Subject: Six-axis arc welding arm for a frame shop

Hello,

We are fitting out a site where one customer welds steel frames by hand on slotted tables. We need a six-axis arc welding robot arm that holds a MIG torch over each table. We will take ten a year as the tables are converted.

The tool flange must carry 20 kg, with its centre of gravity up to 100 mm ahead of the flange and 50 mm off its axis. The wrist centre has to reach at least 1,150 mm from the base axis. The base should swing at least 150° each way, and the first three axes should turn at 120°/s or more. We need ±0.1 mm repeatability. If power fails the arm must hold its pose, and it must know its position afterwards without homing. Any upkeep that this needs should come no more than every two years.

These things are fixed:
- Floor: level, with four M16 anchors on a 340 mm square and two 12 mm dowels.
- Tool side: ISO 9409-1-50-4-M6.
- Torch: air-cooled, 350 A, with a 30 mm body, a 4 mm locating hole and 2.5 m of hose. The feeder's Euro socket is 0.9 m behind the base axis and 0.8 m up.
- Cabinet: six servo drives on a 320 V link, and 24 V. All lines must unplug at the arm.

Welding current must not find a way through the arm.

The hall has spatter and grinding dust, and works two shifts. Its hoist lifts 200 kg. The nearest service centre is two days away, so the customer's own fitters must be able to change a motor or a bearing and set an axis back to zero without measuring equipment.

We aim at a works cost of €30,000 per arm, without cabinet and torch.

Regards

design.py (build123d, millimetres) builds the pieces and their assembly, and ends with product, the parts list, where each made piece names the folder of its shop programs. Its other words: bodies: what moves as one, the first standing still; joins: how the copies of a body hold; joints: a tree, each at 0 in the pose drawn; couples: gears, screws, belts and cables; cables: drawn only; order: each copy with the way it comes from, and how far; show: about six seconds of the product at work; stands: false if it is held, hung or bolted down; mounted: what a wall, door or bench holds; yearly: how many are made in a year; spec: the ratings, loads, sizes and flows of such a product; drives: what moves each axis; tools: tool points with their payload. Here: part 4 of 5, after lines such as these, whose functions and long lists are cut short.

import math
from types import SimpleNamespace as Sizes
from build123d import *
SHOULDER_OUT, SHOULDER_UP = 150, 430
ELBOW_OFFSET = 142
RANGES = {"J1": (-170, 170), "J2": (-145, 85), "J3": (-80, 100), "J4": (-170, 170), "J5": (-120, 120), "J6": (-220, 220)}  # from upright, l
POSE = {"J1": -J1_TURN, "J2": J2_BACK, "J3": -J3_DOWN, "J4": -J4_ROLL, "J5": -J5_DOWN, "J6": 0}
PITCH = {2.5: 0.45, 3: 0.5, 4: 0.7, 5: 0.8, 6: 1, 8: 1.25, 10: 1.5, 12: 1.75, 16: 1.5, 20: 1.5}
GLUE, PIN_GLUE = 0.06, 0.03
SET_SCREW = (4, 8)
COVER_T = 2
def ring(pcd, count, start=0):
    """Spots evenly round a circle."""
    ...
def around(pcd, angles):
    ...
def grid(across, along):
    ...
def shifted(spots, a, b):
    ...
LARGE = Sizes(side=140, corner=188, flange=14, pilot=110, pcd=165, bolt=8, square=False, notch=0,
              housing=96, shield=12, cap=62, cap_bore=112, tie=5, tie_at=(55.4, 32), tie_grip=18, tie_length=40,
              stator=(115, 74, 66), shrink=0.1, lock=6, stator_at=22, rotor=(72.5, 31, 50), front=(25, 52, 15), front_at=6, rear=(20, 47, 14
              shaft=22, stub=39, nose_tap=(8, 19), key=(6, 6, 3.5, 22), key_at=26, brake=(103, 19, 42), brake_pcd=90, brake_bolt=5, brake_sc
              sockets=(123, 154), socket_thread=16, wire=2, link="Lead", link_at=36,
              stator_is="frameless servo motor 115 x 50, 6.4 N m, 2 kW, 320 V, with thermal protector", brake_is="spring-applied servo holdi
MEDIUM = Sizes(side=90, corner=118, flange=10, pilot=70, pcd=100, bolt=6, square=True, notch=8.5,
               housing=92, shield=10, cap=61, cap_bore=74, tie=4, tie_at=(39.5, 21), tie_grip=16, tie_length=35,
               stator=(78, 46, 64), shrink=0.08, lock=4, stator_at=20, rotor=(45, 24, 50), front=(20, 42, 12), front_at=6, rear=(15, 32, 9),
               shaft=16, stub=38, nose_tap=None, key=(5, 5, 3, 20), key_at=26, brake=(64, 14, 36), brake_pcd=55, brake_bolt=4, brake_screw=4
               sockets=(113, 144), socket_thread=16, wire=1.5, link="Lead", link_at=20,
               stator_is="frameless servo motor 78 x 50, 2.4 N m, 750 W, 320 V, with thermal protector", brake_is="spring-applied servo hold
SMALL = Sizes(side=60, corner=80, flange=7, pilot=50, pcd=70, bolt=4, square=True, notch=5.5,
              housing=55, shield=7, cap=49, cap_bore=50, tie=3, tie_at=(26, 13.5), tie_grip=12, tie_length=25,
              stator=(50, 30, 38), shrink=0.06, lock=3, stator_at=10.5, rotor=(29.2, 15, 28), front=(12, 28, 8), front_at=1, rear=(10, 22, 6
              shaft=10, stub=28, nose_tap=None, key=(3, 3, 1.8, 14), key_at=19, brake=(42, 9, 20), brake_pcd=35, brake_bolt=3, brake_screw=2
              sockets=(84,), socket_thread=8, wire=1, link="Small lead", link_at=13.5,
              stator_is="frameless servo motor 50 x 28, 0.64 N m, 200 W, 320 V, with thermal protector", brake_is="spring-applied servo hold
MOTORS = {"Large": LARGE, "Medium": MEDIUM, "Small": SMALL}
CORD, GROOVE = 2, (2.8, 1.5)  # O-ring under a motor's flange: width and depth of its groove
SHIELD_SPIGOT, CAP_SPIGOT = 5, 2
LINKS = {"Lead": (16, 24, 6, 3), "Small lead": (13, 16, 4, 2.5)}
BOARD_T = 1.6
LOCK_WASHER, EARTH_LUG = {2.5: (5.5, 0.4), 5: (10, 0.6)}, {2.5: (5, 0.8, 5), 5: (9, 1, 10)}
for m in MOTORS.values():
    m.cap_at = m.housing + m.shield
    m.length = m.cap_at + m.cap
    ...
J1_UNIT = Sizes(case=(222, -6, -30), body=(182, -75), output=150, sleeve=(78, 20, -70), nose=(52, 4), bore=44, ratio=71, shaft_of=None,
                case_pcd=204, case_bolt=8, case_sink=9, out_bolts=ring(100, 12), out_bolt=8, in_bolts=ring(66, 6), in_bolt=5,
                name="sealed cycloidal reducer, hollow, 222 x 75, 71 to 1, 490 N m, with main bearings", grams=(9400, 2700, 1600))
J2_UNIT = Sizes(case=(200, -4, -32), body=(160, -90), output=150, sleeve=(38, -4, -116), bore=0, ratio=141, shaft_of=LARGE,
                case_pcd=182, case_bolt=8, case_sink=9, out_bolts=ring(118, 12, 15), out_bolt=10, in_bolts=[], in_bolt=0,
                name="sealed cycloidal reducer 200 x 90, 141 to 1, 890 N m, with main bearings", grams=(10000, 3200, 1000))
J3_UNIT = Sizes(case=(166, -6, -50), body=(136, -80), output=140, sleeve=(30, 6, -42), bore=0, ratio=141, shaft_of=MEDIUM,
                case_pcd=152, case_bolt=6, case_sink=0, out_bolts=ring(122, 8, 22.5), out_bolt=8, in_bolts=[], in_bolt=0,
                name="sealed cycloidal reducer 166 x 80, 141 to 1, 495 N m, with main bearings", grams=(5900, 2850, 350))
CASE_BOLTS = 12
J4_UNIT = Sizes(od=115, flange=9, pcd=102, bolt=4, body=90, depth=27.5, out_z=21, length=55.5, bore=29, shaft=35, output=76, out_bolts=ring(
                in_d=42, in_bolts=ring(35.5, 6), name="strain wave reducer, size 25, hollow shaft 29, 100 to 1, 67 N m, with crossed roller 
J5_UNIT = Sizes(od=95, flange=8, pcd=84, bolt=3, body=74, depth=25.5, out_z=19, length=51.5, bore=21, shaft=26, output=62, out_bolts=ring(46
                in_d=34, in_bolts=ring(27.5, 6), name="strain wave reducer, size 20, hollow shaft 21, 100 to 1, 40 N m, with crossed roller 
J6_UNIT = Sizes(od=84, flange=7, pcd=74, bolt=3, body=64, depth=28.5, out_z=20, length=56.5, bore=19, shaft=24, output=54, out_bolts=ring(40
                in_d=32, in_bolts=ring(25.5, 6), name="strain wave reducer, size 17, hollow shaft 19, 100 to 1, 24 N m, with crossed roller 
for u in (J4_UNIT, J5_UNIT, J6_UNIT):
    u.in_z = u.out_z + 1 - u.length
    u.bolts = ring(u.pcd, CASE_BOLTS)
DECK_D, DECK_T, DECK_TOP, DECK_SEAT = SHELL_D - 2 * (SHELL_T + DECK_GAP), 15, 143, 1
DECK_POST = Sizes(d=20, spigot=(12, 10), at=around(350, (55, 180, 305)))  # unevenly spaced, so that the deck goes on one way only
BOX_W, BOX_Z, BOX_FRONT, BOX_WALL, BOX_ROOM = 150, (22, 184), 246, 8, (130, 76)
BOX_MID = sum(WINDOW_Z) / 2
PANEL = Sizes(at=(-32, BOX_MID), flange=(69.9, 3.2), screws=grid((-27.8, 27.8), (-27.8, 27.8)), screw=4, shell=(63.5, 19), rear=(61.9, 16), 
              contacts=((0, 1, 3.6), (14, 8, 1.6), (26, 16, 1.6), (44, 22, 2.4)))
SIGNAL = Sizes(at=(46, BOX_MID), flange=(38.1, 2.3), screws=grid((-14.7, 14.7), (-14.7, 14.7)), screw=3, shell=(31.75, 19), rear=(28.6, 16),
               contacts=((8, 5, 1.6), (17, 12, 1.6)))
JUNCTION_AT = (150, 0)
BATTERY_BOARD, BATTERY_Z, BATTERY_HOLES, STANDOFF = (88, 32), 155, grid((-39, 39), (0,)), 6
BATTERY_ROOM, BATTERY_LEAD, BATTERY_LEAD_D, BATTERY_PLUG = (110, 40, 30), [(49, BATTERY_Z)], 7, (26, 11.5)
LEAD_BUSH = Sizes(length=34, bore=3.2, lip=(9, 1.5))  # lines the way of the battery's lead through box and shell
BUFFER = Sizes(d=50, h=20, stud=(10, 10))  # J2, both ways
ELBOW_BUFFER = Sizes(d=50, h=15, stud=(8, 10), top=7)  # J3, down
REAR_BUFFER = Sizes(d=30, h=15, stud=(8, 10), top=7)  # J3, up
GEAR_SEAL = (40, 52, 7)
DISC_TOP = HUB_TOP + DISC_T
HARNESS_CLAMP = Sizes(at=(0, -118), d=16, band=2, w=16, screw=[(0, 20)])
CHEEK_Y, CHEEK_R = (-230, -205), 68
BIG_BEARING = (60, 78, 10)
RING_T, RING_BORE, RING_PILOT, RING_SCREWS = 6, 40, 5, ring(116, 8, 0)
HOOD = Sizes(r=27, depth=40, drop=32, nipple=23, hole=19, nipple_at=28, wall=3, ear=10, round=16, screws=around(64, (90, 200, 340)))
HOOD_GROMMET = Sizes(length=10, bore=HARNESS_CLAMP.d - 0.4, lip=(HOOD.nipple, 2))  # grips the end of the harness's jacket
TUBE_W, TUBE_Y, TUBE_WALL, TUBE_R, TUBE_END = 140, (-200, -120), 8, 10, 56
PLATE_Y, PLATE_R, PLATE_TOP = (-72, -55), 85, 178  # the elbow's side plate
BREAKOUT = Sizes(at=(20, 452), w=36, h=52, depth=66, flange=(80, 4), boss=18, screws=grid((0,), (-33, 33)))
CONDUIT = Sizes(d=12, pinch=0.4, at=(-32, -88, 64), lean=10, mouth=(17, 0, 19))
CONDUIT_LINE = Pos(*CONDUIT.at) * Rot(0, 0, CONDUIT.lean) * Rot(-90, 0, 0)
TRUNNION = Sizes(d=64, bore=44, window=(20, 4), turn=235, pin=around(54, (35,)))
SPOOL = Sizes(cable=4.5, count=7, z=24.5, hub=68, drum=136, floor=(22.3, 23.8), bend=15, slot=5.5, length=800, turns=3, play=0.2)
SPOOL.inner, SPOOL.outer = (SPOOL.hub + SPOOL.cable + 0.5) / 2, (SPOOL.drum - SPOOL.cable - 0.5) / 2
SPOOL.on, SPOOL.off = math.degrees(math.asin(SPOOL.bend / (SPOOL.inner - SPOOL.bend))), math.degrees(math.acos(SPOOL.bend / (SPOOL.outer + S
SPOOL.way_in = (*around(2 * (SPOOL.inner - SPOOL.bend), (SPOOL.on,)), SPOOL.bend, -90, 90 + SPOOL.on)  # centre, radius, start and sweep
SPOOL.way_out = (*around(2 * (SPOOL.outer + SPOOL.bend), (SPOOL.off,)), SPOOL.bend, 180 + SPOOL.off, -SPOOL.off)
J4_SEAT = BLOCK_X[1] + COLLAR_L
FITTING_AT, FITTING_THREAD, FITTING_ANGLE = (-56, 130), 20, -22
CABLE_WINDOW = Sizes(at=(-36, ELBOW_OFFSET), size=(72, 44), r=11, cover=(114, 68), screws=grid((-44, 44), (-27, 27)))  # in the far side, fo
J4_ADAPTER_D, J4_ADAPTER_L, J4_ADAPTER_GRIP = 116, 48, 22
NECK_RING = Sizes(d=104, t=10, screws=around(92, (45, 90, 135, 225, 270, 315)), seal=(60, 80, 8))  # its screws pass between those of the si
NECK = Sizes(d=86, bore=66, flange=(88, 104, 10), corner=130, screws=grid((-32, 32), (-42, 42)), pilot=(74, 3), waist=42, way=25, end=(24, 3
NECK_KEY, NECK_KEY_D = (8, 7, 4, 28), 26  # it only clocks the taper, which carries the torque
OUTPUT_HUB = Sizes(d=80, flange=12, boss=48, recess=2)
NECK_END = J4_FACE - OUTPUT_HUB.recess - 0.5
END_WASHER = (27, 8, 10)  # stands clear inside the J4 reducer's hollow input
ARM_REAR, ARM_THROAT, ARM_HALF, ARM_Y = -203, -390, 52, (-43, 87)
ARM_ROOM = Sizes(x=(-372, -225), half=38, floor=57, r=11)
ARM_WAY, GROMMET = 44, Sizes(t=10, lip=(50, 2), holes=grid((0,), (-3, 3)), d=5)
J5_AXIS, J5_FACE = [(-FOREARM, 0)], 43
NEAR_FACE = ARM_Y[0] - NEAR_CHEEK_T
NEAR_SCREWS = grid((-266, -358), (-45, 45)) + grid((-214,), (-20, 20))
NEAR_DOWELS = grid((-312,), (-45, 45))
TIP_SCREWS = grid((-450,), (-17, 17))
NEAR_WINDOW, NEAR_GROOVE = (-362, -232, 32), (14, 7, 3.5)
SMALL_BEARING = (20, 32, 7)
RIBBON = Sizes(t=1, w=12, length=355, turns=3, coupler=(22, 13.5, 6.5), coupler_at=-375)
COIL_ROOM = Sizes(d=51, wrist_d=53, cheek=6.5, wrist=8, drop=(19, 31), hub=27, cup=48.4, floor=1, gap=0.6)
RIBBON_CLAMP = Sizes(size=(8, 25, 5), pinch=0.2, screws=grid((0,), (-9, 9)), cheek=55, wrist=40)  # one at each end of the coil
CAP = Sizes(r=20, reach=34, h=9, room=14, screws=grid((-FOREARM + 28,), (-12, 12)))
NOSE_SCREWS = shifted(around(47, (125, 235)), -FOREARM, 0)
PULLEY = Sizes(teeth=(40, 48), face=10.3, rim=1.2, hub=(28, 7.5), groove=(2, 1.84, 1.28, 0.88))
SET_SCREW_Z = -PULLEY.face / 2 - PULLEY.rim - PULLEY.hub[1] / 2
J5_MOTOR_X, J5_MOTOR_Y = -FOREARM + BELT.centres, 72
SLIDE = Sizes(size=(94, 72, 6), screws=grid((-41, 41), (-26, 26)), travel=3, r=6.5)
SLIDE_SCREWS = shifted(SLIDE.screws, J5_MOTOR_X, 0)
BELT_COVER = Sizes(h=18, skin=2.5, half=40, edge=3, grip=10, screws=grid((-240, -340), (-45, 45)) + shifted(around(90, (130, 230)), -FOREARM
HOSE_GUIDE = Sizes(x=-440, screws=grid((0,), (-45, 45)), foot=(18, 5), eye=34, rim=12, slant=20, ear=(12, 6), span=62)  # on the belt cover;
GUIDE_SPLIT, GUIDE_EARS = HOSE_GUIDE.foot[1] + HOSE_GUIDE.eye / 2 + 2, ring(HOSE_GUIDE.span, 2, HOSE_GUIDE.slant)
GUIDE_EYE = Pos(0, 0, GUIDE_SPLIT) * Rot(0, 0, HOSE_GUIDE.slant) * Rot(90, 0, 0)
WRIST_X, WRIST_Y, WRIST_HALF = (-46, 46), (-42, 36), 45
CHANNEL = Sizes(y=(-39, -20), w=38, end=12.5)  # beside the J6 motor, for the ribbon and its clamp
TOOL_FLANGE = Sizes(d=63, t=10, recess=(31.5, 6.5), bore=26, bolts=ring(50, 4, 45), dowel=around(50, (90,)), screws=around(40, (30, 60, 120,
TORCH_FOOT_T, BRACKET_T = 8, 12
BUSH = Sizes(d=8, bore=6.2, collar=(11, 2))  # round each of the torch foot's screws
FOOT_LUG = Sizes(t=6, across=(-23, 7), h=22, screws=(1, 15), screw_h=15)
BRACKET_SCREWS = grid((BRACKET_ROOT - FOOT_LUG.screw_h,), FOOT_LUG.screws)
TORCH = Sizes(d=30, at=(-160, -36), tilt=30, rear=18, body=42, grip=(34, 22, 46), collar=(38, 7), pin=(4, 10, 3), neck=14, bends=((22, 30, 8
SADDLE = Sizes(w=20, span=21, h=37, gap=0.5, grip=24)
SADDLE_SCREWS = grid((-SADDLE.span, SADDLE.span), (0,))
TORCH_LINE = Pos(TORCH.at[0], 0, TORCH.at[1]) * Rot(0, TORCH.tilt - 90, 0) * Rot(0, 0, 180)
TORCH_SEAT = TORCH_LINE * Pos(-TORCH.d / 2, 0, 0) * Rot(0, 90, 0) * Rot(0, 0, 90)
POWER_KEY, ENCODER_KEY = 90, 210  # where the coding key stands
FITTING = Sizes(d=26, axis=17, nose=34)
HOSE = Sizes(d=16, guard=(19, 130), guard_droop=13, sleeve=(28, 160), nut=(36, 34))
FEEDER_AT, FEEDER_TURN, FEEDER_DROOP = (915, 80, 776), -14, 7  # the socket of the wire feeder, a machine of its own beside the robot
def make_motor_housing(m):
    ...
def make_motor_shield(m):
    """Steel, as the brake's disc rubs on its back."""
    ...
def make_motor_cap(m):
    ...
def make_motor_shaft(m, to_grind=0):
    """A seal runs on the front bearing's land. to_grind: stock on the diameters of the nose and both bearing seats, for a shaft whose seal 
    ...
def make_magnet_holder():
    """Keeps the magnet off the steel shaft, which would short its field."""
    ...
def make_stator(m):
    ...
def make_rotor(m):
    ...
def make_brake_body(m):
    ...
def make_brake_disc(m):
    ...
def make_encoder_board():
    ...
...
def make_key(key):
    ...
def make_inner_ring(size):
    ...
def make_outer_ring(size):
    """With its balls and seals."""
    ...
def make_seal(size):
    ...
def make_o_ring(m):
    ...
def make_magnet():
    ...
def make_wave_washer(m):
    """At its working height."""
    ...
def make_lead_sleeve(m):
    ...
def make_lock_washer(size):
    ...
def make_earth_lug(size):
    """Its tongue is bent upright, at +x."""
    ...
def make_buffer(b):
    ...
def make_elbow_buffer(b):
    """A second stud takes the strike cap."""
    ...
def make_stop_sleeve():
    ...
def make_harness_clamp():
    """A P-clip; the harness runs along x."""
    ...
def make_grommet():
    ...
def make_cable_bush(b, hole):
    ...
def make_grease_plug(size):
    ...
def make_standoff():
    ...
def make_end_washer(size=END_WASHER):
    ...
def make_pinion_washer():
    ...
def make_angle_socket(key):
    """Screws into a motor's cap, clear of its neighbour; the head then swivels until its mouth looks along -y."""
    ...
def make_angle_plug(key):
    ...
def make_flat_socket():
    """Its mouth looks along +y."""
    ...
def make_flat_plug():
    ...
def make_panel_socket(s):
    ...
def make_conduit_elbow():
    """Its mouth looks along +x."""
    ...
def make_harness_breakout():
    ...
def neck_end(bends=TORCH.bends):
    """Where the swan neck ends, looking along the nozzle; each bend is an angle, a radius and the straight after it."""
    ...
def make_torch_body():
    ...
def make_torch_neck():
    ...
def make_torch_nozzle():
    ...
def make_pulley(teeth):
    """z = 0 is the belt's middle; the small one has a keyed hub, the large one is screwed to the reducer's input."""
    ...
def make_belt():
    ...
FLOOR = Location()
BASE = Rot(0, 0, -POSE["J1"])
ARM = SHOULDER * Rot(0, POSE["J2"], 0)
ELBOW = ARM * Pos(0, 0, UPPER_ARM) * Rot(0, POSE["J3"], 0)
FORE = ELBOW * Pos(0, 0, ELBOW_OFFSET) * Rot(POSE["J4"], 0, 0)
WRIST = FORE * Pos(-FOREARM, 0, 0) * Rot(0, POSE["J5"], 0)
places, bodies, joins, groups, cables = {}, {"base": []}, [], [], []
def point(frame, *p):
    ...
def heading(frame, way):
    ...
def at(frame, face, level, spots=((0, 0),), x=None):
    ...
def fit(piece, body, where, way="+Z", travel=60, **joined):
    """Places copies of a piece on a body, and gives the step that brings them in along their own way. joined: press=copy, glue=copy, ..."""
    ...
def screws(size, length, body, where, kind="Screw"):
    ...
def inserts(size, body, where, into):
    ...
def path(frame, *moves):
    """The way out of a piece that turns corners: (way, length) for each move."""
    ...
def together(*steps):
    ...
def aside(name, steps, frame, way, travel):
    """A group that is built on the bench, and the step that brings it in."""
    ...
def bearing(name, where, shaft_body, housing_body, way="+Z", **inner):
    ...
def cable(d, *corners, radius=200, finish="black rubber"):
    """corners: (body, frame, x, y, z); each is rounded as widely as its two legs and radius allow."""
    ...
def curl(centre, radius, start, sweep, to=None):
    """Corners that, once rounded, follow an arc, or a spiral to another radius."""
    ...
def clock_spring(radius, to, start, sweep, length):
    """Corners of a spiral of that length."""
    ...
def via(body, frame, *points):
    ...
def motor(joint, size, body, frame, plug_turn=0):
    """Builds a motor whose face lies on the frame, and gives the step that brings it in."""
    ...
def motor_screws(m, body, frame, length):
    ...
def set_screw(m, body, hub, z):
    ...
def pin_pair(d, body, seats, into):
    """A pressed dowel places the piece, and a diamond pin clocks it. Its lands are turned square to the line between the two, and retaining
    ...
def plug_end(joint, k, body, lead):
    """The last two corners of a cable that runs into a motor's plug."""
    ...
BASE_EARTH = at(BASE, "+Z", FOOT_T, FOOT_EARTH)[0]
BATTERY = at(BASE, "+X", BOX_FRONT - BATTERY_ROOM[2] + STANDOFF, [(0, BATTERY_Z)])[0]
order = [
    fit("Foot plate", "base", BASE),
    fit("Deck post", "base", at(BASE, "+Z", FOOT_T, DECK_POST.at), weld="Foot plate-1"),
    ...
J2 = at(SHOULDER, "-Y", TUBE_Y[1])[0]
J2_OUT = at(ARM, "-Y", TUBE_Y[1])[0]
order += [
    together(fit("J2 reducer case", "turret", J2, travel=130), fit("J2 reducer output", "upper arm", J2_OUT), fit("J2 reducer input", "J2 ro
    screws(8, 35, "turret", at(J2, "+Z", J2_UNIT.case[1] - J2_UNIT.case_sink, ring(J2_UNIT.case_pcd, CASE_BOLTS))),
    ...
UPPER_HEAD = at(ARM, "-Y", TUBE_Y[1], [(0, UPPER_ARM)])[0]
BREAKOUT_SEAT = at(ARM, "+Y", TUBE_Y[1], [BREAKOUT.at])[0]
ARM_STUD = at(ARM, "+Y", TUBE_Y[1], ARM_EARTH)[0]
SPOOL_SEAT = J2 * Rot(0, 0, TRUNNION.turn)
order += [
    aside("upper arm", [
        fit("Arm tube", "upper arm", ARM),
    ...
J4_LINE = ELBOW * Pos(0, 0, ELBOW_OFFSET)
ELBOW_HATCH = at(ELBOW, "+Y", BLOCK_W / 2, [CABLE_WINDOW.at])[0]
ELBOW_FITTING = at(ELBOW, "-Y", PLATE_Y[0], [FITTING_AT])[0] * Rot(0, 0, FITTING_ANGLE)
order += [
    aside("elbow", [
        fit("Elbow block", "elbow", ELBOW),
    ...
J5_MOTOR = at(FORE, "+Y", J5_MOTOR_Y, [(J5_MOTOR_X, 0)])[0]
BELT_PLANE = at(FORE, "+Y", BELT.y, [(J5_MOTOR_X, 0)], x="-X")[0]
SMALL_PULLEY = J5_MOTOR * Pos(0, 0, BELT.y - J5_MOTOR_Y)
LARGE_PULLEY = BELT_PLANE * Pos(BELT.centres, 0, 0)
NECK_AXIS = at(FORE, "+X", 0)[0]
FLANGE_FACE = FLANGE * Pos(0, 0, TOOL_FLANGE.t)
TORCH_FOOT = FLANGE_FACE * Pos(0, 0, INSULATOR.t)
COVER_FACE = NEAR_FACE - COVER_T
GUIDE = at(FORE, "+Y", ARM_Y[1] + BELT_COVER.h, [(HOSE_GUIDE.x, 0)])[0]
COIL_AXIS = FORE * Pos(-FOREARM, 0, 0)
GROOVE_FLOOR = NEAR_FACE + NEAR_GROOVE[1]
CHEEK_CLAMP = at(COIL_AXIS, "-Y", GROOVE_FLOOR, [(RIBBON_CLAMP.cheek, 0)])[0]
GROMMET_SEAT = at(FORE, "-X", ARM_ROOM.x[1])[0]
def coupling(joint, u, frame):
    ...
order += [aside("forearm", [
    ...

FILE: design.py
    aside("J5 drive", [
        motor("J5", "Small", "forearm", J5_MOTOR),
        fit("Motor slide", "forearm", J5_MOTOR),
        motor_screws(SMALL, "forearm", J5_MOTOR, 12),
        fit("Small pulley", "J5 rotor", SMALL_PULLEY),
        set_screw(SMALL, "J5 rotor", SMALL_PULLEY, SET_SCREW_Z),
    ], FORE, "+Y", 140),
    screws(4, 14, "forearm", at(FORE, "+Y", J5_MOTOR_Y + SLIDE.size[2], SLIDE_SCREWS)),
    fit("Large pulley", "J5 input", LARGE_PULLEY),
    screws(3, 8, "J5 input", at(LARGE_PULLEY, "+Z", PULLEY.face / 2 + PULLEY.rim - 3.2, J5_UNIT.in_bolts)),
    fit("Belt", "forearm", BELT_PLANE) | {"in_place": "wound"},  # it goes on with the large pulley, the motor slid toward it
    fit("Belt cover", "forearm", FORE, "+Y"),
    screws(4, 16, "forearm", at(FORE, "+Y", ARM_Y[1] + BELT_COVER.grip, BELT_COVER.screws)),
    aside("hose guide", [fit("Hose guide", "forearm", GUIDE), inserts(4, "forearm", at(GUIDE, "+Z", GUIDE_SPLIT, GUIDE_EARS), "Hose guide-1")], GUIDE, "+Z", 60),
    screws(4, 30, "forearm", at(GUIDE, "+Z", HOSE_GUIDE.foot[1], HOSE_GUIDE.screws)),
    fit("Cable grommet", "forearm", GROMMET_SEAT, press="Forearm-1") | path(FORE, ("-X", 15), ("-Y", 80)),
    pin_pair(5, "forearm", at(FORE, "-Y", ARM_Y[0], NEAR_DOWELS), "Forearm-1"),
    aside("near cheek", [
        fit("Near cheek", "forearm", FORE),
        bearing("Pivot bearing", at(FORE, "-Y", NEAR_FACE + SMALL_BEARING[2], J5_AXIS)[0], "wrist", "forearm", glue="Wrist body-1"),
        fit("Coil cup", "forearm", at(COIL_AXIS, "+Y", ARM_Y[0] - COIL_ROOM.cheek), glue="Near cheek-1"),
        fit("Ribbon clamp", "forearm", CHEEK_CLAMP),
        screws(3, 12, "forearm", at(CHEEK_CLAMP, "-Z", GROOVE_FLOOR - ARM_Y[0], RIBBON_CLAMP.screws), "Flat screw"),
        fit("Ribbon coupler", "forearm", at(FORE, "-Y", GROOVE_FLOOR, [(RIBBON.coupler_at, 0)]), glue="Near cheek-1"),
    ], FORE, "-Y", 60),
    fit("Side cover", "forearm", FORE, "-Y"),
    screws(5, 25, "forearm", at(FORE, "-Y", COVER_FACE, NEAR_SCREWS), "Button screw"),
    screws(4, 8, "forearm", at(FORE, "-Y", COVER_FACE, TIP_SCREWS), "Button screw"),
    screws(3, 6, "forearm", at(FORE, "-Y", COVER_FACE, NOSE_SCREWS), "Button screw"),
    fit("Pivot cap", "forearm", FORE, "-Y"),
    screws(3, 14, "forearm", at(FORE, "-Y", COVER_FACE - CAP.h + 3.5, CAP.screws)),
    fit("Neck key", "forearm", at(NECK_AXIS, "+X", NECK_KEY_D / 2 - NECK_KEY[2], [(0, NECK_END - NECK.end[1] / 2)]), travel=15, press="Neck shaft-1"),
], FORE, "-X", 150),
    fit("Elbow cover", "elbow", ELBOW_HATCH, travel=20),
    screws(4, 8, "elbow", at(ELBOW_HATCH, "+Z", COVER_T, CABLE_WINDOW.screws), "Button screw"),
]

# ---------------------------------------------------------------- J4 drive
J4 = at(J4_LINE, "-X", J4_SEAT + J4_UNIT.flange, x="-Y")[0]
J4_OUT = at(FORE, "-X", J4_SEAT + J4_UNIT.flange)[0]
J4_HUB = J4_OUT * Pos(0, 0, J4_UNIT.out_z)
J4_MOTOR = J4 * Pos(0, 0, -J4_ADAPTER_L)
order += [
    aside("J4 gearing", [
        together(fit("J4 reducer case", "elbow", J4), fit("J4 reducer output", "forearm", J4_OUT), fit("J4 reducer input", "J4 rotor", J4)),
        fit("Output hub", "forearm", J4_HUB, press="Neck shaft-1"),
        screws(4, 20, "forearm", at(J4_HUB, "+Z", OUTPUT_HUB.flange, J4_UNIT.out_bolts)),
    ], J4, "-Z", 80),
    fit("End washer", "forearm", at(J4_HUB, "-Z", OUTPUT_HUB.recess), travel=80),
    screws(END_WASHER[2], 30, "forearm", at(J4_HUB, "-Z", OUTPUT_HUB.recess - END_WASHER[1])) | {"travel": 90},
    *coupling("J4", J4_UNIT, J4),
    fit("J4 adapter", "elbow", J4, "-Z"),
    screws(4, 40, "elbow", at(J4, "-Z", -J4_ADAPTER_GRIP, J4_UNIT.bolts)),
    motor("J4", "Medium", "elbow", J4_MOTOR),
    motor_screws(MEDIUM, "elbow", J4_MOTOR, 20),
]

# ---------------------------------------------------------------- torch
TORCH_AXIS, TORCH_CLAMP = WRIST * TORCH_LINE, WRIST * TORCH_SEAT
order += [
    fit("Ceramic dowel 6x16", "flange", at(FLANGE_FACE, "+Z", -6, TOOL_FLANGE.dowel), travel=25, glue="Tool flange-1"),  # bonded, as a press would chip it
    fit("Insulating flange", "flange", FLANGE_FACE),
    fit("Torch foot", "flange", TORCH_FOOT),
    fit("Insulating bush", "flange", at(TORCH_FOOT, "+Z", TORCH_FOOT_T, TOOL_FLANGE.bolts)),
    screws(6, 20, "flange", at(TORCH_FOOT, "+Z", TORCH_FOOT_T + BUSH.collar[1], TOOL_FLANGE.bolts)),
    fit("Torch bracket", "flange", WRIST, "-X"),
    screws(5, 16, "flange", at(WRIST, "+Y", BRACKET_T / 2 + FOOT_LUG.t, BRACKET_SCREWS)),
    fit("Ceramic dowel 4x10", "flange", TORCH_CLAMP * Pos(0, 0, TORCH.pin[2] - TORCH.pin[1]), travel=20, glue="Torch bracket-1"),
    together(fit("Torch body", "flange", TORCH_AXIS), fit("Torch neck", "flange", TORCH_AXIS), fit("Torch nozzle", "flange", TORCH_AXIS * neck_end())) | {"from": heading(TORCH_CLAMP, "+Z")},
    fit("Saddle", "flange", TORCH_CLAMP, clamp="Torch body-1"),
    screws(5, 30, "flange", at(TORCH_CLAMP, "+Z", SADDLE.grip, SADDLE_SCREWS)),
    fit("Guide cap", "forearm", GUIDE),
    screws(4, 12, "forearm", at(GUIDE, "+Z", GUIDE_SPLIT + HOSE_GUIDE.ear[1], GUIDE_EARS)),
]
joins += [["Lead bush-1", "Shell-1", "press"], ["Thin bearing outer-1", "Drum lid-1", "press"], ["Thin bearing outer-2", "Elbow block-1", "press"], ["Pivot bearing outer-1", "Near cheek-1", "press"]]
joins += [["Head blend-1", "Upper head-1", "weld"], *[["Deck-1", f"Deck post-{k + 1}", "weld"] for k in range(len(DECK_POST.at))]]

# ================================================================ cables
# The drives with their fuses, the 24 V supply and the two-channel stop circuit stand in the cabinet; the stop button cuts all drives, and the brakes close.
# Power socket, shell 40: six servo drives on a 320 V link; J1, J2 10 A (30 peak) on two 23 A contacts a phase; J3, J4 4 A (12 peak) on one; J5, J6 1.5 A (4.5 peak) on 13 A contacts;
# 24 V 3 A, one switched output for each brake, on 13 A contacts; earth on the 46 A contact.
# Signal socket, shell 20, which takes no power plug: 5 V 0.5 A and one RS-485 pair for each encoder board. The motors' power and encoder plugs differ in insert and key.
# Battery board: a 3.6 V 2.6 Ah lithium cell, 100 uA, three years; on it the encoder boards go on counting turns, and each reads it through a divider. It is changed under its lid with the power on.
# A trunk runs from each socket to the breakout in the deck, which grips the five cables that twist in J1; these bear 360 degrees a metre.
# J1, J2: a power and brake cable and an encoder cable each, through the pipe to the motor's two plugs.
# J3 to J6: the 16 mm harness, by the clamp on the turret to the hood. Its jacket ends there; its four power and three encoder cables go on through the spool in J2 to the breakout in the upper arm.
# From that breakout two cables each to J3 and J4, and the conduit with one hybrid cable each for J5 and J6; all are plugged in through the hand hole.
# In each motor a pigtail from the power socket plugs into the socket of stator and brake.
# Each power cable's earth core ends on a lug in its motor's cap; the pedestal and the upper arm have lugs of their own, on bare metal.
# Torch: 350 A, wire and gas from the feeder, through the central plug and the hose; its own jacket insulates it from its holder, and flange, bushes and ceramic dowel the holder from the robot.
INNER, JUNCTION_FACE, JUNCTION_END = BOX_FRONT - PANEL.rear[1], JUNCTION_AT[0] + BREAKOUT.w / 2, DECK_TOP - BREAKOUT.depth
for d, socket, lead, y in ((16, PANEL, 17, -14), (10, SIGNAL, 20, 13)):
    cable(d, *via("base", BASE, (INNER, *socket.at), (INNER - lead, *socket.at), (JUNCTION_FACE + lead, y, JUNCTION_END + 10), (JUNCTION_FACE, y, JUNCTION_END + 10)))
cable(4, *via("base", BASE, (INNER, PANEL.at[0] + 8, BOX_MID - 20), (196, PANEL.at[0] + 12, BOX_MID - 22), (176, 40, 54)), *via("base", BASE_EARTH, (5, 0, 40), (5, 0, LOCK_WASHER[5][1] + EARTH_LUG[5][2])),
      finish="green and yellow plastic")
(LEAD_Y, _), LOOP = BATTERY_LEAD[0], 19
cable(3, *via("base", BATTERY, (*BATTERY_PLUG, BOARD_T + 8), (*BATTERY_PLUG, LOOP), (LEAD_Y, 0, LOOP)),
      *via("base", BASE, (JUNCTION_AT[0], LEAD_Y, BATTERY_Z), (JUNCTION_AT[0], BREAKOUT.h / 2, BATTERY_Z)), radius=9.4, finish="red plastic")
CLAMP_Y, CLAMP_Z, HOOD_Y, JACKET_END = HARNESS_CLAMP.at[1], DISC_TOP + HARNESS_CLAMP.d / 2 + HARNESS_CLAMP.band, CHEEK_Y[0] - RING_T - HOOD.nipple_at, -16
BREAKOUT_END = BREAKOUT.at[1] - BREAKOUT.h / 2
cable(16, *via("base", BASE, (JUNCTION_AT[0], -14, JUNCTION_END), (JUNCTION_AT[0], -14, 26)), *via("base", FLOOR, (-8, -4.5, 26), (-8, -4.5, 140)),
      *via("turret", FLOOR, (-8, -4.5, 330), (30, -62, 396), (140, -84, 368), (140, CLAMP_Y, CLAMP_Z), (-62, CLAMP_Y, CLAMP_Z), (-62, HOOD_Y, CLAMP_Z + 12), (-SHOULDER_OUT, HOOD_Y, 310), (-SHOULDER_OUT, HOOD_Y, SHOULDER_UP + JACKET_END)),
      radius=52)
# In the spool 0.8 m of cable only bend, at R36 (8 d) or more. They are tight in the drum at 2.08 turns and on the hub at 2.97; from stop to stop J2 winds them between 2.2 and 2.86.
WOUND = 360 * SPOOL.turns + SPOOL.off - POSE["J2"] - TRUNNION.turn - SPOOL.on
SPIRAL = curl(*SPOOL.way_in) + clock_spring(SPOOL.inner, SPOOL.outer, SPOOL.on, WOUND, SPOOL.length)
for k, (a, b) in enumerate(sorted([(0, 0)] + ring(2 * SPOOL.cable, SPOOL.count - 1))):
    z, lane = SPOOL.z + (k + 0.5) * SPOOL.cable, (a - 11, b - 3)
    start, corner = (Vector(*spot).rotate(Axis.Z, TRUNNION.turn) for spot in ((a, b), lane))
    high = TUBE_Y[1] - HOOD_Y + start.Y
    cable(SPOOL.cable, *via("turret", J2, (start.X, JACKET_END, high), (corner.X, corner.Y, high)), ("turret", SPOOL_SEAT, *lane, z),
          *[("turret" if n < len(SPIRAL) / 2 else "upper arm", SPOOL_SEAT, *spot, z) for n, spot in enumerate(SPIRAL)],
          *via("upper arm", J2_OUT, *[(*spot, z) for spot in curl(*SPOOL.way_out) + [(0, 120), (-25, 200), (-25, 320), (10, 390), (10, BREAKOUT_END)]]), radius=SPOOL.outer)
LANES, OUTLETS = around(27, (-48, -14, 72, 106)), shifted(grid((-7, 7), (4, 17)), *JUNCTION_AT)


def riser(k, level):
    """From the breakout in the deck up through the pipe."""
    (x, y), (a, b) = OUTLETS[(0, 2, 1, 3)[k]], LANES[k]
    return [*via("base", BASE, (x, y, JUNCTION_END), (x, y, level)), *via("base", FLOOR, (a, b, level), (a, b, 140)), *via("turret", FLOOR, (a, b, DISC_TOP + 6))]


for k in (0, 1):
    loop = (60 + 25 * k, -80 + 20 * k, 268 + 16 * k), (190, -72 + 10 * k, 238), (250, -60 + 10 * k, 300), (250, -42 + 12 * k, 375)
    cable(7, *riser(k, 54 - 12 * k), *via("turret", FLOOR, (*LANES[k], 280 + 12 * k), *loop), *plug_end("J1", k, "turret", 40))
for k, (a, b) in enumerate(LANES[2:]):
    cable(7, *riser(k + 2, 52 - 9 * k), *via("turret", FLOOR, (a, b, 290 - 14 * k), (a - 28, b + 52, 290 - 14 * k)), *plug_end("J2", k, "turret", 60 + 20 * k))
cable(4, *via("upper arm", ARM_STUD, (5, 0, LOCK_WASHER[5][1] + EARTH_LUG[5][2]), (5, 0, 34)), *via("upper arm", BREAKOUT_SEAT, (0, 12, 34), (0, 12, BREAKOUT.boss)), finish="green and yellow plastic")
OUTLET = BREAKOUT.at[0] + BREAKOUT.w / 2
for k in (0, 1):
    cable(7, *via("upper arm", ARM, (OUTLET, -110, 432 + 9 * k), (120, -104, 440 + 9 * k), (225 - 6 * k, -78, 468 + 9 * k), (272 - 12 * k, -62 - 8 * k, 540)), *via("elbow", ELBOW, (200 + 4 * k, -62 - 8 * k, -70)),
          *plug_end("J4", k, "elbow", 50))
    cable(7, *via("upper arm", ARM, (OUTLET, -110, 458 + 9 * k), (115 - 8 * k, -104, 462 + 9 * k), (205 - 14 * k, -55, 470 + 9 * k), (195 - 14 * k, 40 + 20 * k, 480)), *plug_end("J3", k, "elbow", 60))
# The conduit is fast in its clamp and in the elbow's fitting; the 335 mm between them bow over the upper head at R50 or more through J3's range.
cable(CONDUIT.d, *via("upper arm", ARM, (BREAKOUT.at[0], -138, BREAKOUT_END), (BREAKOUT.at[0], -138, 400), (54, -136, 360), (54, -136, 280), (-10, TUBE_Y[1] - CONDUIT.at[2], 280)),
      *via("upper arm", UPPER_HEAD * CONDUIT_LINE, (0, 0, -125), (0, 0, 30)), *via("upper arm", ARM, (-97, -234, 573)),
      *via("elbow", ELBOW, (-7, -191, 102)), *via("elbow", ELBOW_FITTING, (FITTING.nose + 99, 0, FITTING.axis), (FITTING.nose, 0, FITTING.axis)), radius=51)
# The two wrist cables lie in 3 loose turns round the neck shaft, from the elbow's port to the shaft's slot; J4 winds them between 49 and 66 across. Conduit elbow and grommet grip the coil's ends.
PORT = FITTING_AT[1] - ELBOW_OFFSET
CURLS = [(-19, 28, -18), (-29, 15, 11), (-43, -11, -6)], [(-24, 29, -17), (-36, 14, 12), (-57, -5, -8)]
GROOVE_Y = NEAR_FACE + NEAR_GROOVE[1] / 2
for k, (_, lane) in enumerate(GROMMET.holes[::-1]):
    x = FITTING_AT[0] + 2.6 - 5.2 * k
    wound = [("elbow" if n < 15 else "forearm", J4_LINE, x + 1.15 * n, *around(62, (240 + 40 * n,))[0]) for n in range(28)]
    start = via("elbow", J4_LINE, (x, PLATE_Y[0], PORT), (x, -34, PORT)) + wound + via("forearm", FORE, *CURLS[k], (-110, 0, lane), (ARM_ROOM.x[1] - 22, 0, lane))
    if k == 0:
        cable(5, *start, *via("forearm", FORE, (-266, 44, 0)), *plug_end("J5", 0, "forearm", 36), radius=30)
    else:
        cable(5, *start, *via("forearm", FORE, (-290, -50, 0), (-345, GROOVE_Y, 0), (RIBBON.coupler_at + RIBBON.coupler[0] / 2, GROOVE_Y, 0)), radius=30)
# From the coupler on, J6 has a ribbon of 12 cores, 0.2 mm2, 600 V. Its coil, set by a clamp at each end, only bends, at 14 thicknesses or more.
# It is tight in the cup at 2.52 turns and on the hub at 3.58; J5's range winds it between 2.67 and 3.33.
COIL_Y, COIL_IN, COIL_OUT = WRIST_Y[0], (COIL_ROOM.hub + RIBBON.t) / 2 + 0.2, (COIL_ROOM.cup - RIBBON.t) / 2 - 0.2
ON_CHEEK, ON_WRIST, UNDER_HUB = GROOVE_FLOOR - RIBBON.t / 2, CHANNEL.y[0] + RIBBON.t / 2, WRIST_Y[0] + COIL_ROOM.wrist + 2.5
COIL = clock_spring(COIL_OUT, COIL_IN, 0, 360 * RIBBON.turns - POSE["J5"], RIBBON.length)

cable(RIBBON.t, ("forearm", FORE, RIBBON.coupler_at - RIBBON.coupler[0] / 2, ON_CHEEK, 0), *via("forearm", COIL_AXIS, (COIL_OUT, ON_CHEEK, 0), (COIL_OUT, COIL_Y, 0)),
      *[("forearm" if n < len(COIL) / 2 else "wrist", COIL_AXIS, u, COIL_Y, w) for n, (u, w) in enumerate(COIL)],
      *via("wrist", WRIST, (COIL_IN, COIL_Y, 3.5), (COIL_IN, UNDER_HUB, 3.5), (24, UNDER_HUB, 2), (31, ON_WRIST, 0), (54, ON_WRIST, 0)), *plug_end("J6", 0, "wrist", 8), radius=COIL_OUT, finish="grey plastic")
# The torch hose passes outside the wrist's fork, slides in its guide, arches over the elbow and hangs in a slack loop to the feeder, where spring guard, sleeve and Euro nut end it.
FEEDER = Pos(*FEEDER_AT) * Rot(0, 0, FEEDER_TURN) * Rot(0, -90 - FEEDER_DROOP, 0)
GUARD = FEEDER * Pos(0, 0, HOSE.sleeve[1] + 30) * Rot(0, -HOSE.guard_droop, 0)
cable(HOSE.d, *via("flange", TORCH_AXIS, (0, 0, -TORCH.rear), (0, 0, -TORCH.rear - 42)), *via("flange", FORE, (-495, 59, -104)), *via("forearm", GUIDE * GUIDE_EYE, (0, 0, -58), (0, 0, 67)),
      *via("forearm", FORE, (-189, 130, 82)), *via("elbow", ELBOW, (13, 116, 173), (275, 152, 206), (355, 258, 43), (228, 287, -126)), *via("upper arm", ARM, (270, 255, 393)),
      *via("base", GUARD, (0, 0, HOSE.guard[1] + 190), (0, 0, HOSE.guard[1])), radius=400)
cable(HOSE.guard[0], *via("base", GUARD, (0, 0, HOSE.guard[1]), (0, 0, 0)), *via("base", FEEDER, (0, 0, HOSE.sleeve[1])), finish="grey steel")
for d, start, end in ((*HOSE.sleeve, 0), (HOSE.nut[0], 0, -HOSE.nut[1])):
    cable(d, *via("base", FEEDER, (0, 0, start), (0, 0, end)), finish="black plastic")


if __name__ == "__main__":
    def copies(name, piece):
        return [place * piece for place in places[name]]

    assembly = Compound(children=[
        *copies("Foot plate", make_foot_plate()),  # Foot plate
        *copies("Shell", make_shell()),  # Shell
        *copies("Deck", make_deck()),  # Deck
        *copies("Deck post", make_deck_post()),  # Deck post
        *copies("Lock washer M5", make_lock_washer(5)),  # Lock washer M5
        *copies("Earth lug M5", make_earth_lug(5)),  # Earth lug M5
        *copies("Harness breakout", make_harness_breakout()),  # Harness breakout
        *copies("Connector box", make_connector_box()),  # Connector box
        *copies("Panel socket", make_panel_socket(PANEL)),  # Panel socket
        *copies("Signal socket", make_panel_socket(SIGNAL)),  # Signal socket
        *copies("Standoff", make_standoff()),  # Standoff
        *copies("Battery board", make_battery_board()),  # Battery board
        *copies("Lead bush", make_cable_bush(LEAD_BUSH, BATTERY_LEAD_D)),  # Lead bush
        *copies("Battery lid", make_battery_lid()),  # Battery lid
        *copies("Stop block", make_stop_block()),  # Stop block
        *copies("Stop pin", make_stop_pin()),  # Stop pin
        *copies("Stop sleeve", make_stop_sleeve()),  # Stop sleeve
        *copies("Buffer", make_buffer(BUFFER)),  # Buffer
        *copies("J1 reducer case", make_cycloid_case(J1_UNIT)),  # J1 reducer case
        *copies("J1 reducer output", make_cycloid_output(J1_UNIT)),  # J1 reducer output
        *copies("J1 reducer input", make_cycloid_input(J1_UNIT)),  # J1 reducer input
        *copies("Turret hub", make_turret_hub()),  # Turret hub
        *copies("Striker", make_striker()),  # Striker
        *copies("Centre gear", make_centre_gear()),  # Centre gear
        *copies("Gear seal", make_seal(GEAR_SEAL)),  # Gear seal
        *copies("Turret disc", make_turret_disc()),  # Turret disc
        *copies("Upright", make_upright()),  # Upright
        *copies("Cheek beam", make_cheek_beam()),  # Cheek beam
        *copies("Cheek post", make_cheek_post()),  # Cheek post
        *copies("Cable pipe", make_cable_pipe()),  # Cable pipe
        *copies("Grease plug M10", make_grease_plug(10)),  # Grease plug M10
        *copies("Harness clamp", make_harness_clamp()),  # Harness clamp
        *copies("J2 reducer case", make_cycloid_case(J2_UNIT)),  # J2 reducer case
        *copies("J2 reducer output", make_cycloid_output(J2_UNIT)),  # J2 reducer output
        *copies("J2 reducer input", make_cycloid_input(J2_UNIT)),  # J2 reducer input
        *copies("Shoulder adapter", make_shoulder_adapter()),  # Shoulder adapter
        *copies("Large motor housing", make_motor_housing(LARGE)),  # Large motor housing
        *copies("Large stator", make_stator(LARGE)),  # Large stator
        *copies("Large motor shaft", make_motor_shaft(LARGE)),  # Large motor shaft
        *copies("Large rotor", make_rotor(LARGE)),  # Large rotor
        *copies("Large front bearing inner", make_inner_ring(LARGE.front)),  # Large front bearing inner
        *copies("Large front bearing outer", make_outer_ring(LARGE.front)),  # Large front bearing outer
        *copies("Large rear bearing inner", make_inner_ring(LARGE.rear)),  # Large rear bearing inner
        *copies("Large rear bearing outer", make_outer_ring(LARGE.rear)),  # Large rear bearing outer
        *copies("Large wave washer", make_wave_washer(LARGE)),  # Large wave washer
        *copies("Large motor shield", make_motor_shield(LARGE)),  # Large motor shield
        *copies("Large lead sleeve", make_lead_sleeve(LARGE)),  # Large lead sleeve
        *copies("Large brake body", make_brake_body(LARGE)),  # Large brake body
        *copies("Large brake disc", make_brake_disc(LARGE)),  # Large brake disc
        *copies("Magnet holder", make_magnet_holder()),  # Magnet holder
        *copies("Encoder magnet", make_magnet()),  # Encoder magnet
        *copies("Large motor cap", make_motor_cap(LARGE)),  # Large motor cap
        *copies("Encoder board", make_encoder_board()),  # Encoder board
        *copies("Board spacer", make_board_spacer()),  # Board spacer
        *copies("Lead socket", make_link_socket(LINKS["Lead"])),  # Lead socket
        *copies("Lead plug", make_link_plug(LINKS["Lead"])),  # Lead plug
        *copies("Small lead socket", make_link_socket(LINKS["Small lead"])),  # Small lead socket
        *copies("Small lead plug", make_link_plug(LINKS["Small lead"])),  # Small lead plug
        *copies("Lock washer M2.5", make_lock_washer(2.5)),  # Lock washer M2.5
        *copies("Earth lug M2.5", make_earth_lug(2.5)),  # Earth lug M2.5
        *copies("Angle socket", make_angle_socket(POWER_KEY)),  # Angle socket
        *copies("Angle plug", make_angle_plug(POWER_KEY)),  # Angle plug
        *copies("Encoder socket", make_angle_socket(ENCODER_KEY)),  # Encoder socket
        *copies("Encoder plug", make_angle_plug(ENCODER_KEY)),  # Encoder plug
        *copies("Large motor seal", make_seal(LARGE.seal)),  # Large motor seal
        *copies("Large O-ring", make_o_ring(LARGE)),  # Large O-ring
        *copies("Large key", make_key(LARGE.key)),  # Large key
        *copies("Pinion", make_pinion()),  # Pinion
        *copies("Pinion washer", make_pinion_washer()),  # Pinion washer
        *copies("Set screw", make_set_screw(*SET_SCREW)),  # Set screw
        *copies("Dog screw M3", make_dog_screw(3)),  # Dog screw M3
        *copies("Dog screw M4", make_dog_screw(4)),  # Dog screw M4
        *copies("Dog screw M6", make_dog_screw(6)),  # Dog screw M6
        *copies("Arm tube", make_arm_tube()),  # Arm tube
        *copies("Lower head", make_lower_head()),  # Lower head
        *copies("Upper head", make_upper_head()),  # Upper head
        *copies("Head blend", make_head_blend()),  # Head blend
        *copies("Rim guard", make_rim_guard()),  # Rim guard
        *copies("Slit liner", make_slit_liner()),  # Slit liner
        *copies("Conduit clamp", make_conduit_clamp()),  # Conduit clamp
        *copies("Stop lug", make_stop_lug()),  # Stop lug
        *copies("Rear lug", make_rear_lug()),  # Rear lug
        *copies("Elbow buffer", make_elbow_buffer(ELBOW_BUFFER)),  # Elbow buffer
        *copies("Strike cap", make_strike_cap(ELBOW_BUFFER)),  # Strike cap
        *copies("Rear buffer", make_elbow_buffer(REAR_BUFFER)),  # Rear buffer
        *copies("Rear strike cap", make_strike_cap(REAR_BUFFER)),  # Rear strike cap
        *copies("Arm cover", make_arm_cover()),  # Arm cover
        *copies("Grease plug M6", make_grease_plug(6)),  # Grease plug M6
        *copies("Trunnion", make_trunnion()),  # Trunnion
        *copies("Drum lid", make_drum_lid()),  # Drum lid
        *copies("Spool hub", make_spool_hub()),  # Spool hub
        *copies("Spool drum", make_spool_drum()),  # Spool drum
        *copies("Shoulder cheek", make_shoulder_cheek()),  # Shoulder cheek
        *copies("Thin bearing inner", make_inner_ring(BIG_BEARING)),  # Thin bearing inner
        *copies("Thin bearing outer", make_outer_ring(BIG_BEARING)),  # Thin bearing outer
        *copies("Cheek ring", make_cheek_ring()),  # Cheek ring
        *copies("Cable hood", make_cable_hood()),  # Cable hood
        *copies("Hood grommet", make_cable_bush(HOOD_GROMMET, HOOD.hole)),  # Hood grommet
        *copies("J3 reducer case", make_cycloid_case(J3_UNIT)),  # J3 reducer case
        *copies("J3 reducer output", make_cycloid_output(J3_UNIT)),  # J3 reducer output
        *copies("J3 reducer input", make_cycloid_input(J3_UNIT)),  # J3 reducer input
        *copies("Elbow block", make_elbow_block()),  # Elbow block
        *copies("Elbow plate", make_elbow_plate()),  # Elbow plate
        *copies("Elbow cover", make_elbow_cover()),  # Elbow cover
        *copies("Conduit elbow", make_conduit_elbow()),  # Conduit elbow
        *copies("Neck ring", make_neck_ring()),  # Neck ring
        *copies("Neck seal", make_seal(NECK_RING.seal)),  # Neck seal
        *copies("Medium motor housing", make_motor_housing(MEDIUM)),  # Medium motor housing
        *copies("Medium stator", make_stator(MEDIUM)),  # Medium stator
        *copies("Medium motor shaft", make_motor_shaft(MEDIUM)),  # Medium motor shaft
        *copies("Medium rotor", make_rotor(MEDIUM)),  # Medium rotor
        *copies("Medium front bearing inner", make_inner_ring(MEDIUM.front)),  # Medium front bearing inner
        *copies("Medium front bearing outer", make_outer_ring(MEDIUM.front)),  # Medium front bearing outer
        *copies("Medium rear bearing inner", make_inner_ring(MEDIUM.rear)),  # Medium rear bearing inner
        *copies("Medium rear bearing outer", make_outer_ring(MEDIUM.rear)),  # Medium rear bearing outer
        *copies("Medium wave washer", make_wave_washer(MEDIUM)),  # Medium wave washer
        *copies("Medium motor shield", make_motor_shield(MEDIUM)),  # Medium motor shield
        *copies("Medium lead sleeve", make_lead_sleeve(MEDIUM)),  # Medium lead sleeve
        *copies("Medium brake body", make_brake_body(MEDIUM)),  # Medium brake body
        *copies("Medium brake disc", make_brake_disc(MEDIUM)),  # Medium brake disc
        *copies("Medium motor cap", make_motor_cap(MEDIUM)),  # Medium motor cap
        *copies("Medium motor seal", make_seal(MEDIUM.seal)),  # Medium motor seal
        *copies("Medium O-ring", make_o_ring(MEDIUM)),  # Medium O-ring
        *copies("Medium key", make_key(MEDIUM.key)),  # Medium key
        *copies("Forearm", make_forearm()),  # Forearm
        *copies("Neck shaft", make_neck_shaft()),  # Neck shaft
        *copies("J5 reducer case", make_wave_housing(J5_UNIT)),  # J5 reducer case
        *copies("J5 reducer output", make_wave_output(J5_UNIT)),  # J5 reducer output
        *copies("J5 reducer input", make_wave_input(J5_UNIT)),  # J5 reducer input
        *copies("Wrist disc", make_wrist_disc()),  # Wrist disc
        *copies("Wrist body", make_wrist_body()),  # Wrist body
        *copies("J6 reducer case", make_wave_housing(J6_UNIT)),  # J6 reducer case
        *copies("J6 reducer output", make_wave_output(J6_UNIT)),  # J6 reducer output
        *copies("J6 reducer input", make_wave_input(J6_UNIT)),  # J6 reducer input
        *copies("J6 coupling", make_coupling(J6_UNIT, SMALL)),  # J6 coupling
        *copies("Small motor housing", make_motor_housing(SMALL)),  # Small motor housing
        *copies("Small stator", make_stator(SMALL)),  # Small stator
        *copies("Small motor shaft", make_motor_shaft(SMALL)),  # Small motor shaft
        *copies("Small rotor", make_rotor(SMALL)),  # Small rotor
        *copies("Small front bearing inner", make_inner_ring(SMALL.front)),  # Small front bearing inner
        *copies("Small front bearing outer", make_outer_ring(SMALL.front)),  # Small front bearing outer
        *copies("Small rear bearing inner", make_inner_ring(SMALL.rear)),  # Small rear bearing inner
        *copies("Small rear bearing outer", make_outer_ring(SMALL.rear)),  # Small rear bearing outer
        *copies("Small wave washer", make_wave_washer(SMALL)),  # Small wave washer
        *copies("Small motor shield", make_motor_shield(SMALL)),  # Small motor shield
        *copies("Small lead sleeve", make_lead_sleeve(SMALL)),  # Small lead sleeve
        *copies("Small brake body", make_brake_body(SMALL)),  # Small brake body
        *copies("Small brake disc", make_brake_disc(SMALL)),  # Small brake disc
        *copies("Small motor cap", make_motor_cap(SMALL)),  # Small motor cap
        *copies("Flat socket", make_flat_socket()),  # Flat socket
        *copies("Flat plug", make_flat_plug()),  # Flat plug
        *copies("Small key", make_key(SMALL.key)),  # Small key
        *copies("Wrist cover", make_wrist_cover()),  # Wrist cover
        *copies("Tool flange", make_tool_flange()),  # Tool flange
        *copies("Motor slide", make_motor_slide()),  # Motor slide
        *copies("Small pulley", make_pulley(PULLEY.teeth[0])),  # Small pulley
        *copies("Large pulley", make_pulley(PULLEY.teeth[1])),  # Large pulley
        *copies("Belt", make_belt()),  # Belt
        *copies("Belt cover", make_belt_cover()),  # Belt cover
        *copies("Hose guide", make_hose_guide()),  # Hose guide
        *copies("Guide cap", make_guide_cap()),  # Guide cap
        *copies("Cable grommet", make_grommet()),  # Cable grommet
        *copies("Near cheek", make_near_cheek()),  # Near cheek
        *copies("Coil cup", make_coil_cup()),  # Coil cup
        *copies("Coil hub", make_coil_hub()),  # Coil hub
        *copies("Ribbon clamp", make_ribbon_clamp()),  # Ribbon clamp
        *copies("Ribbon coupler", make_ribbon_coupler()),  # Ribbon coupler
        *copies("Pivot bearing inner", make_inner_ring(SMALL_BEARING)),  # Pivot bearing inner
        *copies("Pivot bearing outer", make_outer_ring(SMALL_BEARING)),  # Pivot bearing outer
        *copies("Side cover", make_side_cover()),  # Side cover
        *copies("Pivot cap", make_pivot_cap()),  # Pivot cap
        *copies("Neck key", make_key(NECK_KEY)),  # Neck key
        *copies("J4 reducer case", make_wave_housing(J4_UNIT)),  # J4 reducer case
        *copies("J4 reducer output", make_wave_output(J4_UNIT)),  # J4 reducer output
        *copies("J4 reducer input", make_wave_input(J4_UNIT)),  # J4 reducer input
        *copies("Output hub", make_output_hub()),  # Output hub
        *copies("End washer", make_end_washer()),  # End washer
        *copies("J4 coupling", make_coupling(J4_UNIT, MEDIUM)),  # J4 coupling
        *copies("J4 adapter", make_j4_adapter()),  # J4 adapter
        *copies("Insulating flange", make_insulating_flange()),  # Insulating flange
        *copies("Insulating bush", make_insulating_bush()),  # Insulating bush
        *copies("Torch foot", make_torch_foot()),  # Torch foot
        *copies("Torch bracket", make_torch_bracket()),  # Torch bracket
        *copies("Torch body", make_torch_body()),  # Torch body
        *copies("Torch neck", make_torch_neck()),  # Torch neck
        *copies("Torch nozzle", make_torch_nozzle()),  # Torch nozzle
        *copies("Saddle", make_saddle()),  # Saddle
        *copies("Bright screw M6x25", make_screw(6, 25)),  # Bright screw M6x25
        *copies("Button screw M3x6", make_button_screw(3, 6)),  # Button screw M3x6
        *copies("Button screw M4x8", make_button_screw(4, 8)),  # Button screw M4x8
        *copies("Button screw M4x16", make_button_screw(4, 16)),  # Button screw M4x16
        *copies("Button screw M5x8", make_button_screw(5, 8)),  # Button screw M5x8
        *copies("Button screw M5x16", make_button_screw(5, 16)),  # Button screw M5x16
        *copies("Button screw M5x25", make_button_screw(5, 25)),  # Button screw M5x25
        *copies("Ceramic dowel 4x10", make_dowel(4 - PIN_GLUE, 10)),  # Ceramic dowel 4x10
        *copies("Ceramic dowel 6x16", make_dowel(6 - PIN_GLUE, 16)),  # Ceramic dowel 6x16
        *copies("Diamond pin 5x16", make_diamond_pin(5)),  # Diamond pin 5x16
        *copies("Diamond pin 8x20", make_diamond_pin(8)),  # Diamond pin 8x20
        *copies("Diamond pin 10x24", make_diamond_pin(10)),  # Diamond pin 10x24
        *copies("Dowel 4x10", make_dowel(4, 10)),  # Dowel 4x10
        *copies("Dowel 4x16", make_dowel(4, 16)),  # Dowel 4x16
        *copies("Dowel 5x16", make_dowel(5, 16)),  # Dowel 5x16
        *copies("Dowel 6x12", make_dowel(6, 12)),  # Dowel 6x12
        *copies("Dowel 8x20", make_dowel(8, 20)),  # Dowel 8x20
        *copies("Dowel 10x24", make_dowel(10, 24)),  # Dowel 10x24
        *copies("Flat screw M3x8", make_flat_screw(3, 8)),  # Flat screw M3x8
        *copies("Flat screw M3x12", make_flat_screw(3, 12)),  # Flat screw M3x12
        *copies("Insert M4", make_insert(4)),  # Insert M4
        *copies("Insert M6", make_insert(6)),  # Insert M6
        *copies("Screw M2.5x5", make_screw(2.5, 5)),  # Screw M2.5x5
        *copies("Screw M2.5x8", make_screw(2.5, 8)),  # Screw M2.5x8
        *copies("Screw M3x6", make_screw(3, 6)),  # Screw M3x6
        *copies("Screw M3x8", make_screw(3, 8)),  # Screw M3x8
        *copies("Screw M3x10", make_screw(3, 10)),  # Screw M3x10
        *copies("Screw M3x12", make_screw(3, 12)),  # Screw M3x12
        *copies("Screw M3x14", make_screw(3, 14)),  # Screw M3x14
        *copies("Screw M3x16", make_screw(3, 16)),  # Screw M3x16
        *copies("Screw M3x25", make_screw(3, 25)),  # Screw M3x25
        *copies("Screw M4x10", make_screw(4, 10)),  # Screw M4x10
        *copies("Screw M4x12", make_screw(4, 12)),  # Screw M4x12
        *copies("Screw M4x14", make_screw(4, 14)),  # Screw M4x14
        *copies("Screw M4x16", make_screw(4, 16)),  # Screw M4x16
        *copies("Screw M4x20", make_screw(4, 20)),  # Screw M4x20
        *copies("Screw M4x30", make_screw(4, 30)),  # Screw M4x30
        *copies("Screw M4x35", make_screw(4, 35)),  # Screw M4x35
        *copies("Screw M4x40", make_screw(4, 40)),  # Screw M4x40
        *copies("Screw M4x45", make_screw(4, 45)),  # Screw M4x45
        *copies("Screw M5x10", make_screw(5, 10)),  # Screw M5x10
        *copies("Screw M5x16", make_screw(5, 16)),  # Screw M5x16
        *copies("Screw M5x20", make_screw(5, 20)),  # Screw M5x20
        *copies("Screw M5x25", make_screw(5, 25)),  # Screw M5x25
        *copies("Screw M5x30", make_screw(5, 30)),  # Screw M5x30
        *copies("Screw M5x40", make_screw(5, 40)),  # Screw M5x40
        *copies("Screw M5x50", make_screw(5, 50)),  # Screw M5x50
        *copies("Screw M5x70", make_screw(5, 70)),  # Screw M5x70
        *copies("Screw M6x12", make_screw(6, 12)),  # Screw M6x12
        *copies("Screw M6x20", make_screw(6, 20)),  # Screw M6x20
        *copies("Screw M6x55", make_screw(6, 55)),  # Screw M6x55
        *copies("Screw M8x20", make_screw(8, 20)),  # Screw M8x20
        *copies("Screw M8x25", make_screw(8, 25)),  # Screw M8x25
        *copies("Screw M8x30", make_screw(8, 30)),  # Screw M8x30
        *copies("Screw M8x35", make_screw(8, 35)),  # Screw M8x35
        *copies("Screw M10x20", make_screw(10, 20)),  # Screw M10x20
        *copies("Screw M10x25", make_screw(10, 25)),  # Screw M10x25
        *copies("Screw M10x30", make_screw(10, 30)),  # Screw M10x30
    ])


def made(name, material, finish, **more):
    return {name: {"folder": name.lower().replace(" ", "_"), "material": material, "finish": finish, **more}}


def bought(name, what, finish, material=None, grams=None, **more):
    return {name: {"bought": what, "finish": finish, **({"material": material} if material else {}), **({"grams": grams} if grams else {}), **more}}


def tapped(size, spots, top, bottom):
    return [{"male": False, "d": size, "pitch": PITCH[size], "from": [round(x, 3), round(y, 3), top], "to": [round(x, 3), round(y, 3), bottom]} for x, y in spots]


def stud(size, length, start=0):
    return [{"male": True, "d": size, "pitch": PITCH[size], "from": [0, 0, start], "to": [0, 0, start - length]}]


def rings(name, what, **more):
    return bought(f"{name} inner", what, "bright steel", **more) | bought(f"{name} outer", what, "bright steel", **more)


def motor_pieces(size, front, rear, preload):
    m = MOTORS[size]
    pieces = (made(f"{size} motor housing", ALUMINIUM, MOTOR_BLACK) | made(f"{size} motor shield", C45, "blackened steel") | made(f"{size} motor cap", ALUMINIUM, MOTOR_BLACK)
              | made(f"{size} motor shaft", C45, "bright steel")
              | bought(f"{size} stator", m.stator_is, "copper", "electrical steel and copper", m.grams[0]) | bought(f"{size} rotor", m.stator_is, "nickel", "steel and magnets", m.grams[1])
              | bought(f"{size} brake body", m.brake_is, "zinc steel", "steel", m.grams[2]) | bought(f"{size} brake disc", m.brake_is, "dark grey", "steel hub with linings", m.grams[3])
              | rings(f"{size} front bearing", f"BEARING {front}") | rings(f"{size} rear bearing", f"BEARING {rear}")
              | bought(f"{size} wave washer", "wave spring washer for bearing {}, {} x {} x {}, {} N".format(rear, *m.wave[:3], preload), "bright steel", "spring steel", flexible=True)
              | bought(f"{size} lead sleeve", f"insulating sleeve bush {m.lead_hole:g} x {m.shield + SHIELD_SPIGOT}, 1000 V", "white plastic", "PBT-GF30")
              | bought(f"{size} key", f"parallel key DIN 6885 A {m.key[0]} x {m.key[1]} x {m.key[3]}", "bright steel", C45))
    if m.seal:
        pieces |= bought(f"{size} motor seal", "rotary shaft seal {} x {} x {}, type A, nbr".format(*m.seal), "black rubber", "rubber NBR")
        pieces |= bought(f"{size} O-ring", f"ORING {m.o_ring}x{CORD}", "black rubber", "rubber NBR")
    return pieces


def reducer_pieces(joint, u, finish):
    if hasattr(u, "case"):
        case = [] if u.case_sink else tapped(u.case_bolt, ring(u.case_pcd, CASE_BOLTS), u.case[2], u.case[2] + 16)
        output, drive = tapped(u.out_bolt, u.out_bolts, 0, -2 * u.out_bolt), tapped(u.in_bolt, u.in_bolts, u.sleeve[1], u.sleeve[1] - 12)
    else:
        case, output, drive = [], tapped(u.out_bolt, u.out_bolts, u.out_z, u.out_z - 2 * u.out_bolt - 1), tapped(3, u.in_bolts, u.in_z, u.in_z + 5)
    return {k: v for part, look, grams, threads in zip(("case", "output", "input"), (finish, "bright steel", "bright steel"), u.grams, (case, output, drive))
            for k, v in bought(f"{joint} reducer {part}", u.name, look, "alloy steel", grams, **({"threads": threads} if threads else {})).items()}


def hinge(name, on_body, moves, frame, way="+Z"):
    travel = {"range": [end - POSE[name] for end in RANGES[name]]} if name in RANGES else {}
    return {"name": name, "type": "hinge", "on": on_body, "moves": moves, "at": point(frame, 0, 0, 0), "axis": heading(frame, way), **travel}


def geared(joint, follows, ratio):
    return {"follows": follows, "drive": joint, "ratio": ratio, "between": [f"{joint} reducer input-1", f"{joint} reducer output-1"], "unit": True}


def drive(joint, size, copy, rated, peak, speed):
    return {"joint": joint, "by": [f"{size} stator-{copy}", f"{size} rotor-{copy}"], "rated": rated, "peak": peak, "speed": speed, "brake": True}


ALUMINIUM, STEEL, C45 = "aluminium 6061-T6", "mild steel S235", "steel C45"
GREEN, MOTOR_BLACK, DARK = "#0f8a32 paint", "#1c1c22 paint", "#1a1a30 paint"
TORCH_IS = "air-cooled robot MIG torch, 350 A, 40 degree neck, with 2.5 m of hose and its Euro central plug"
pieces = {}
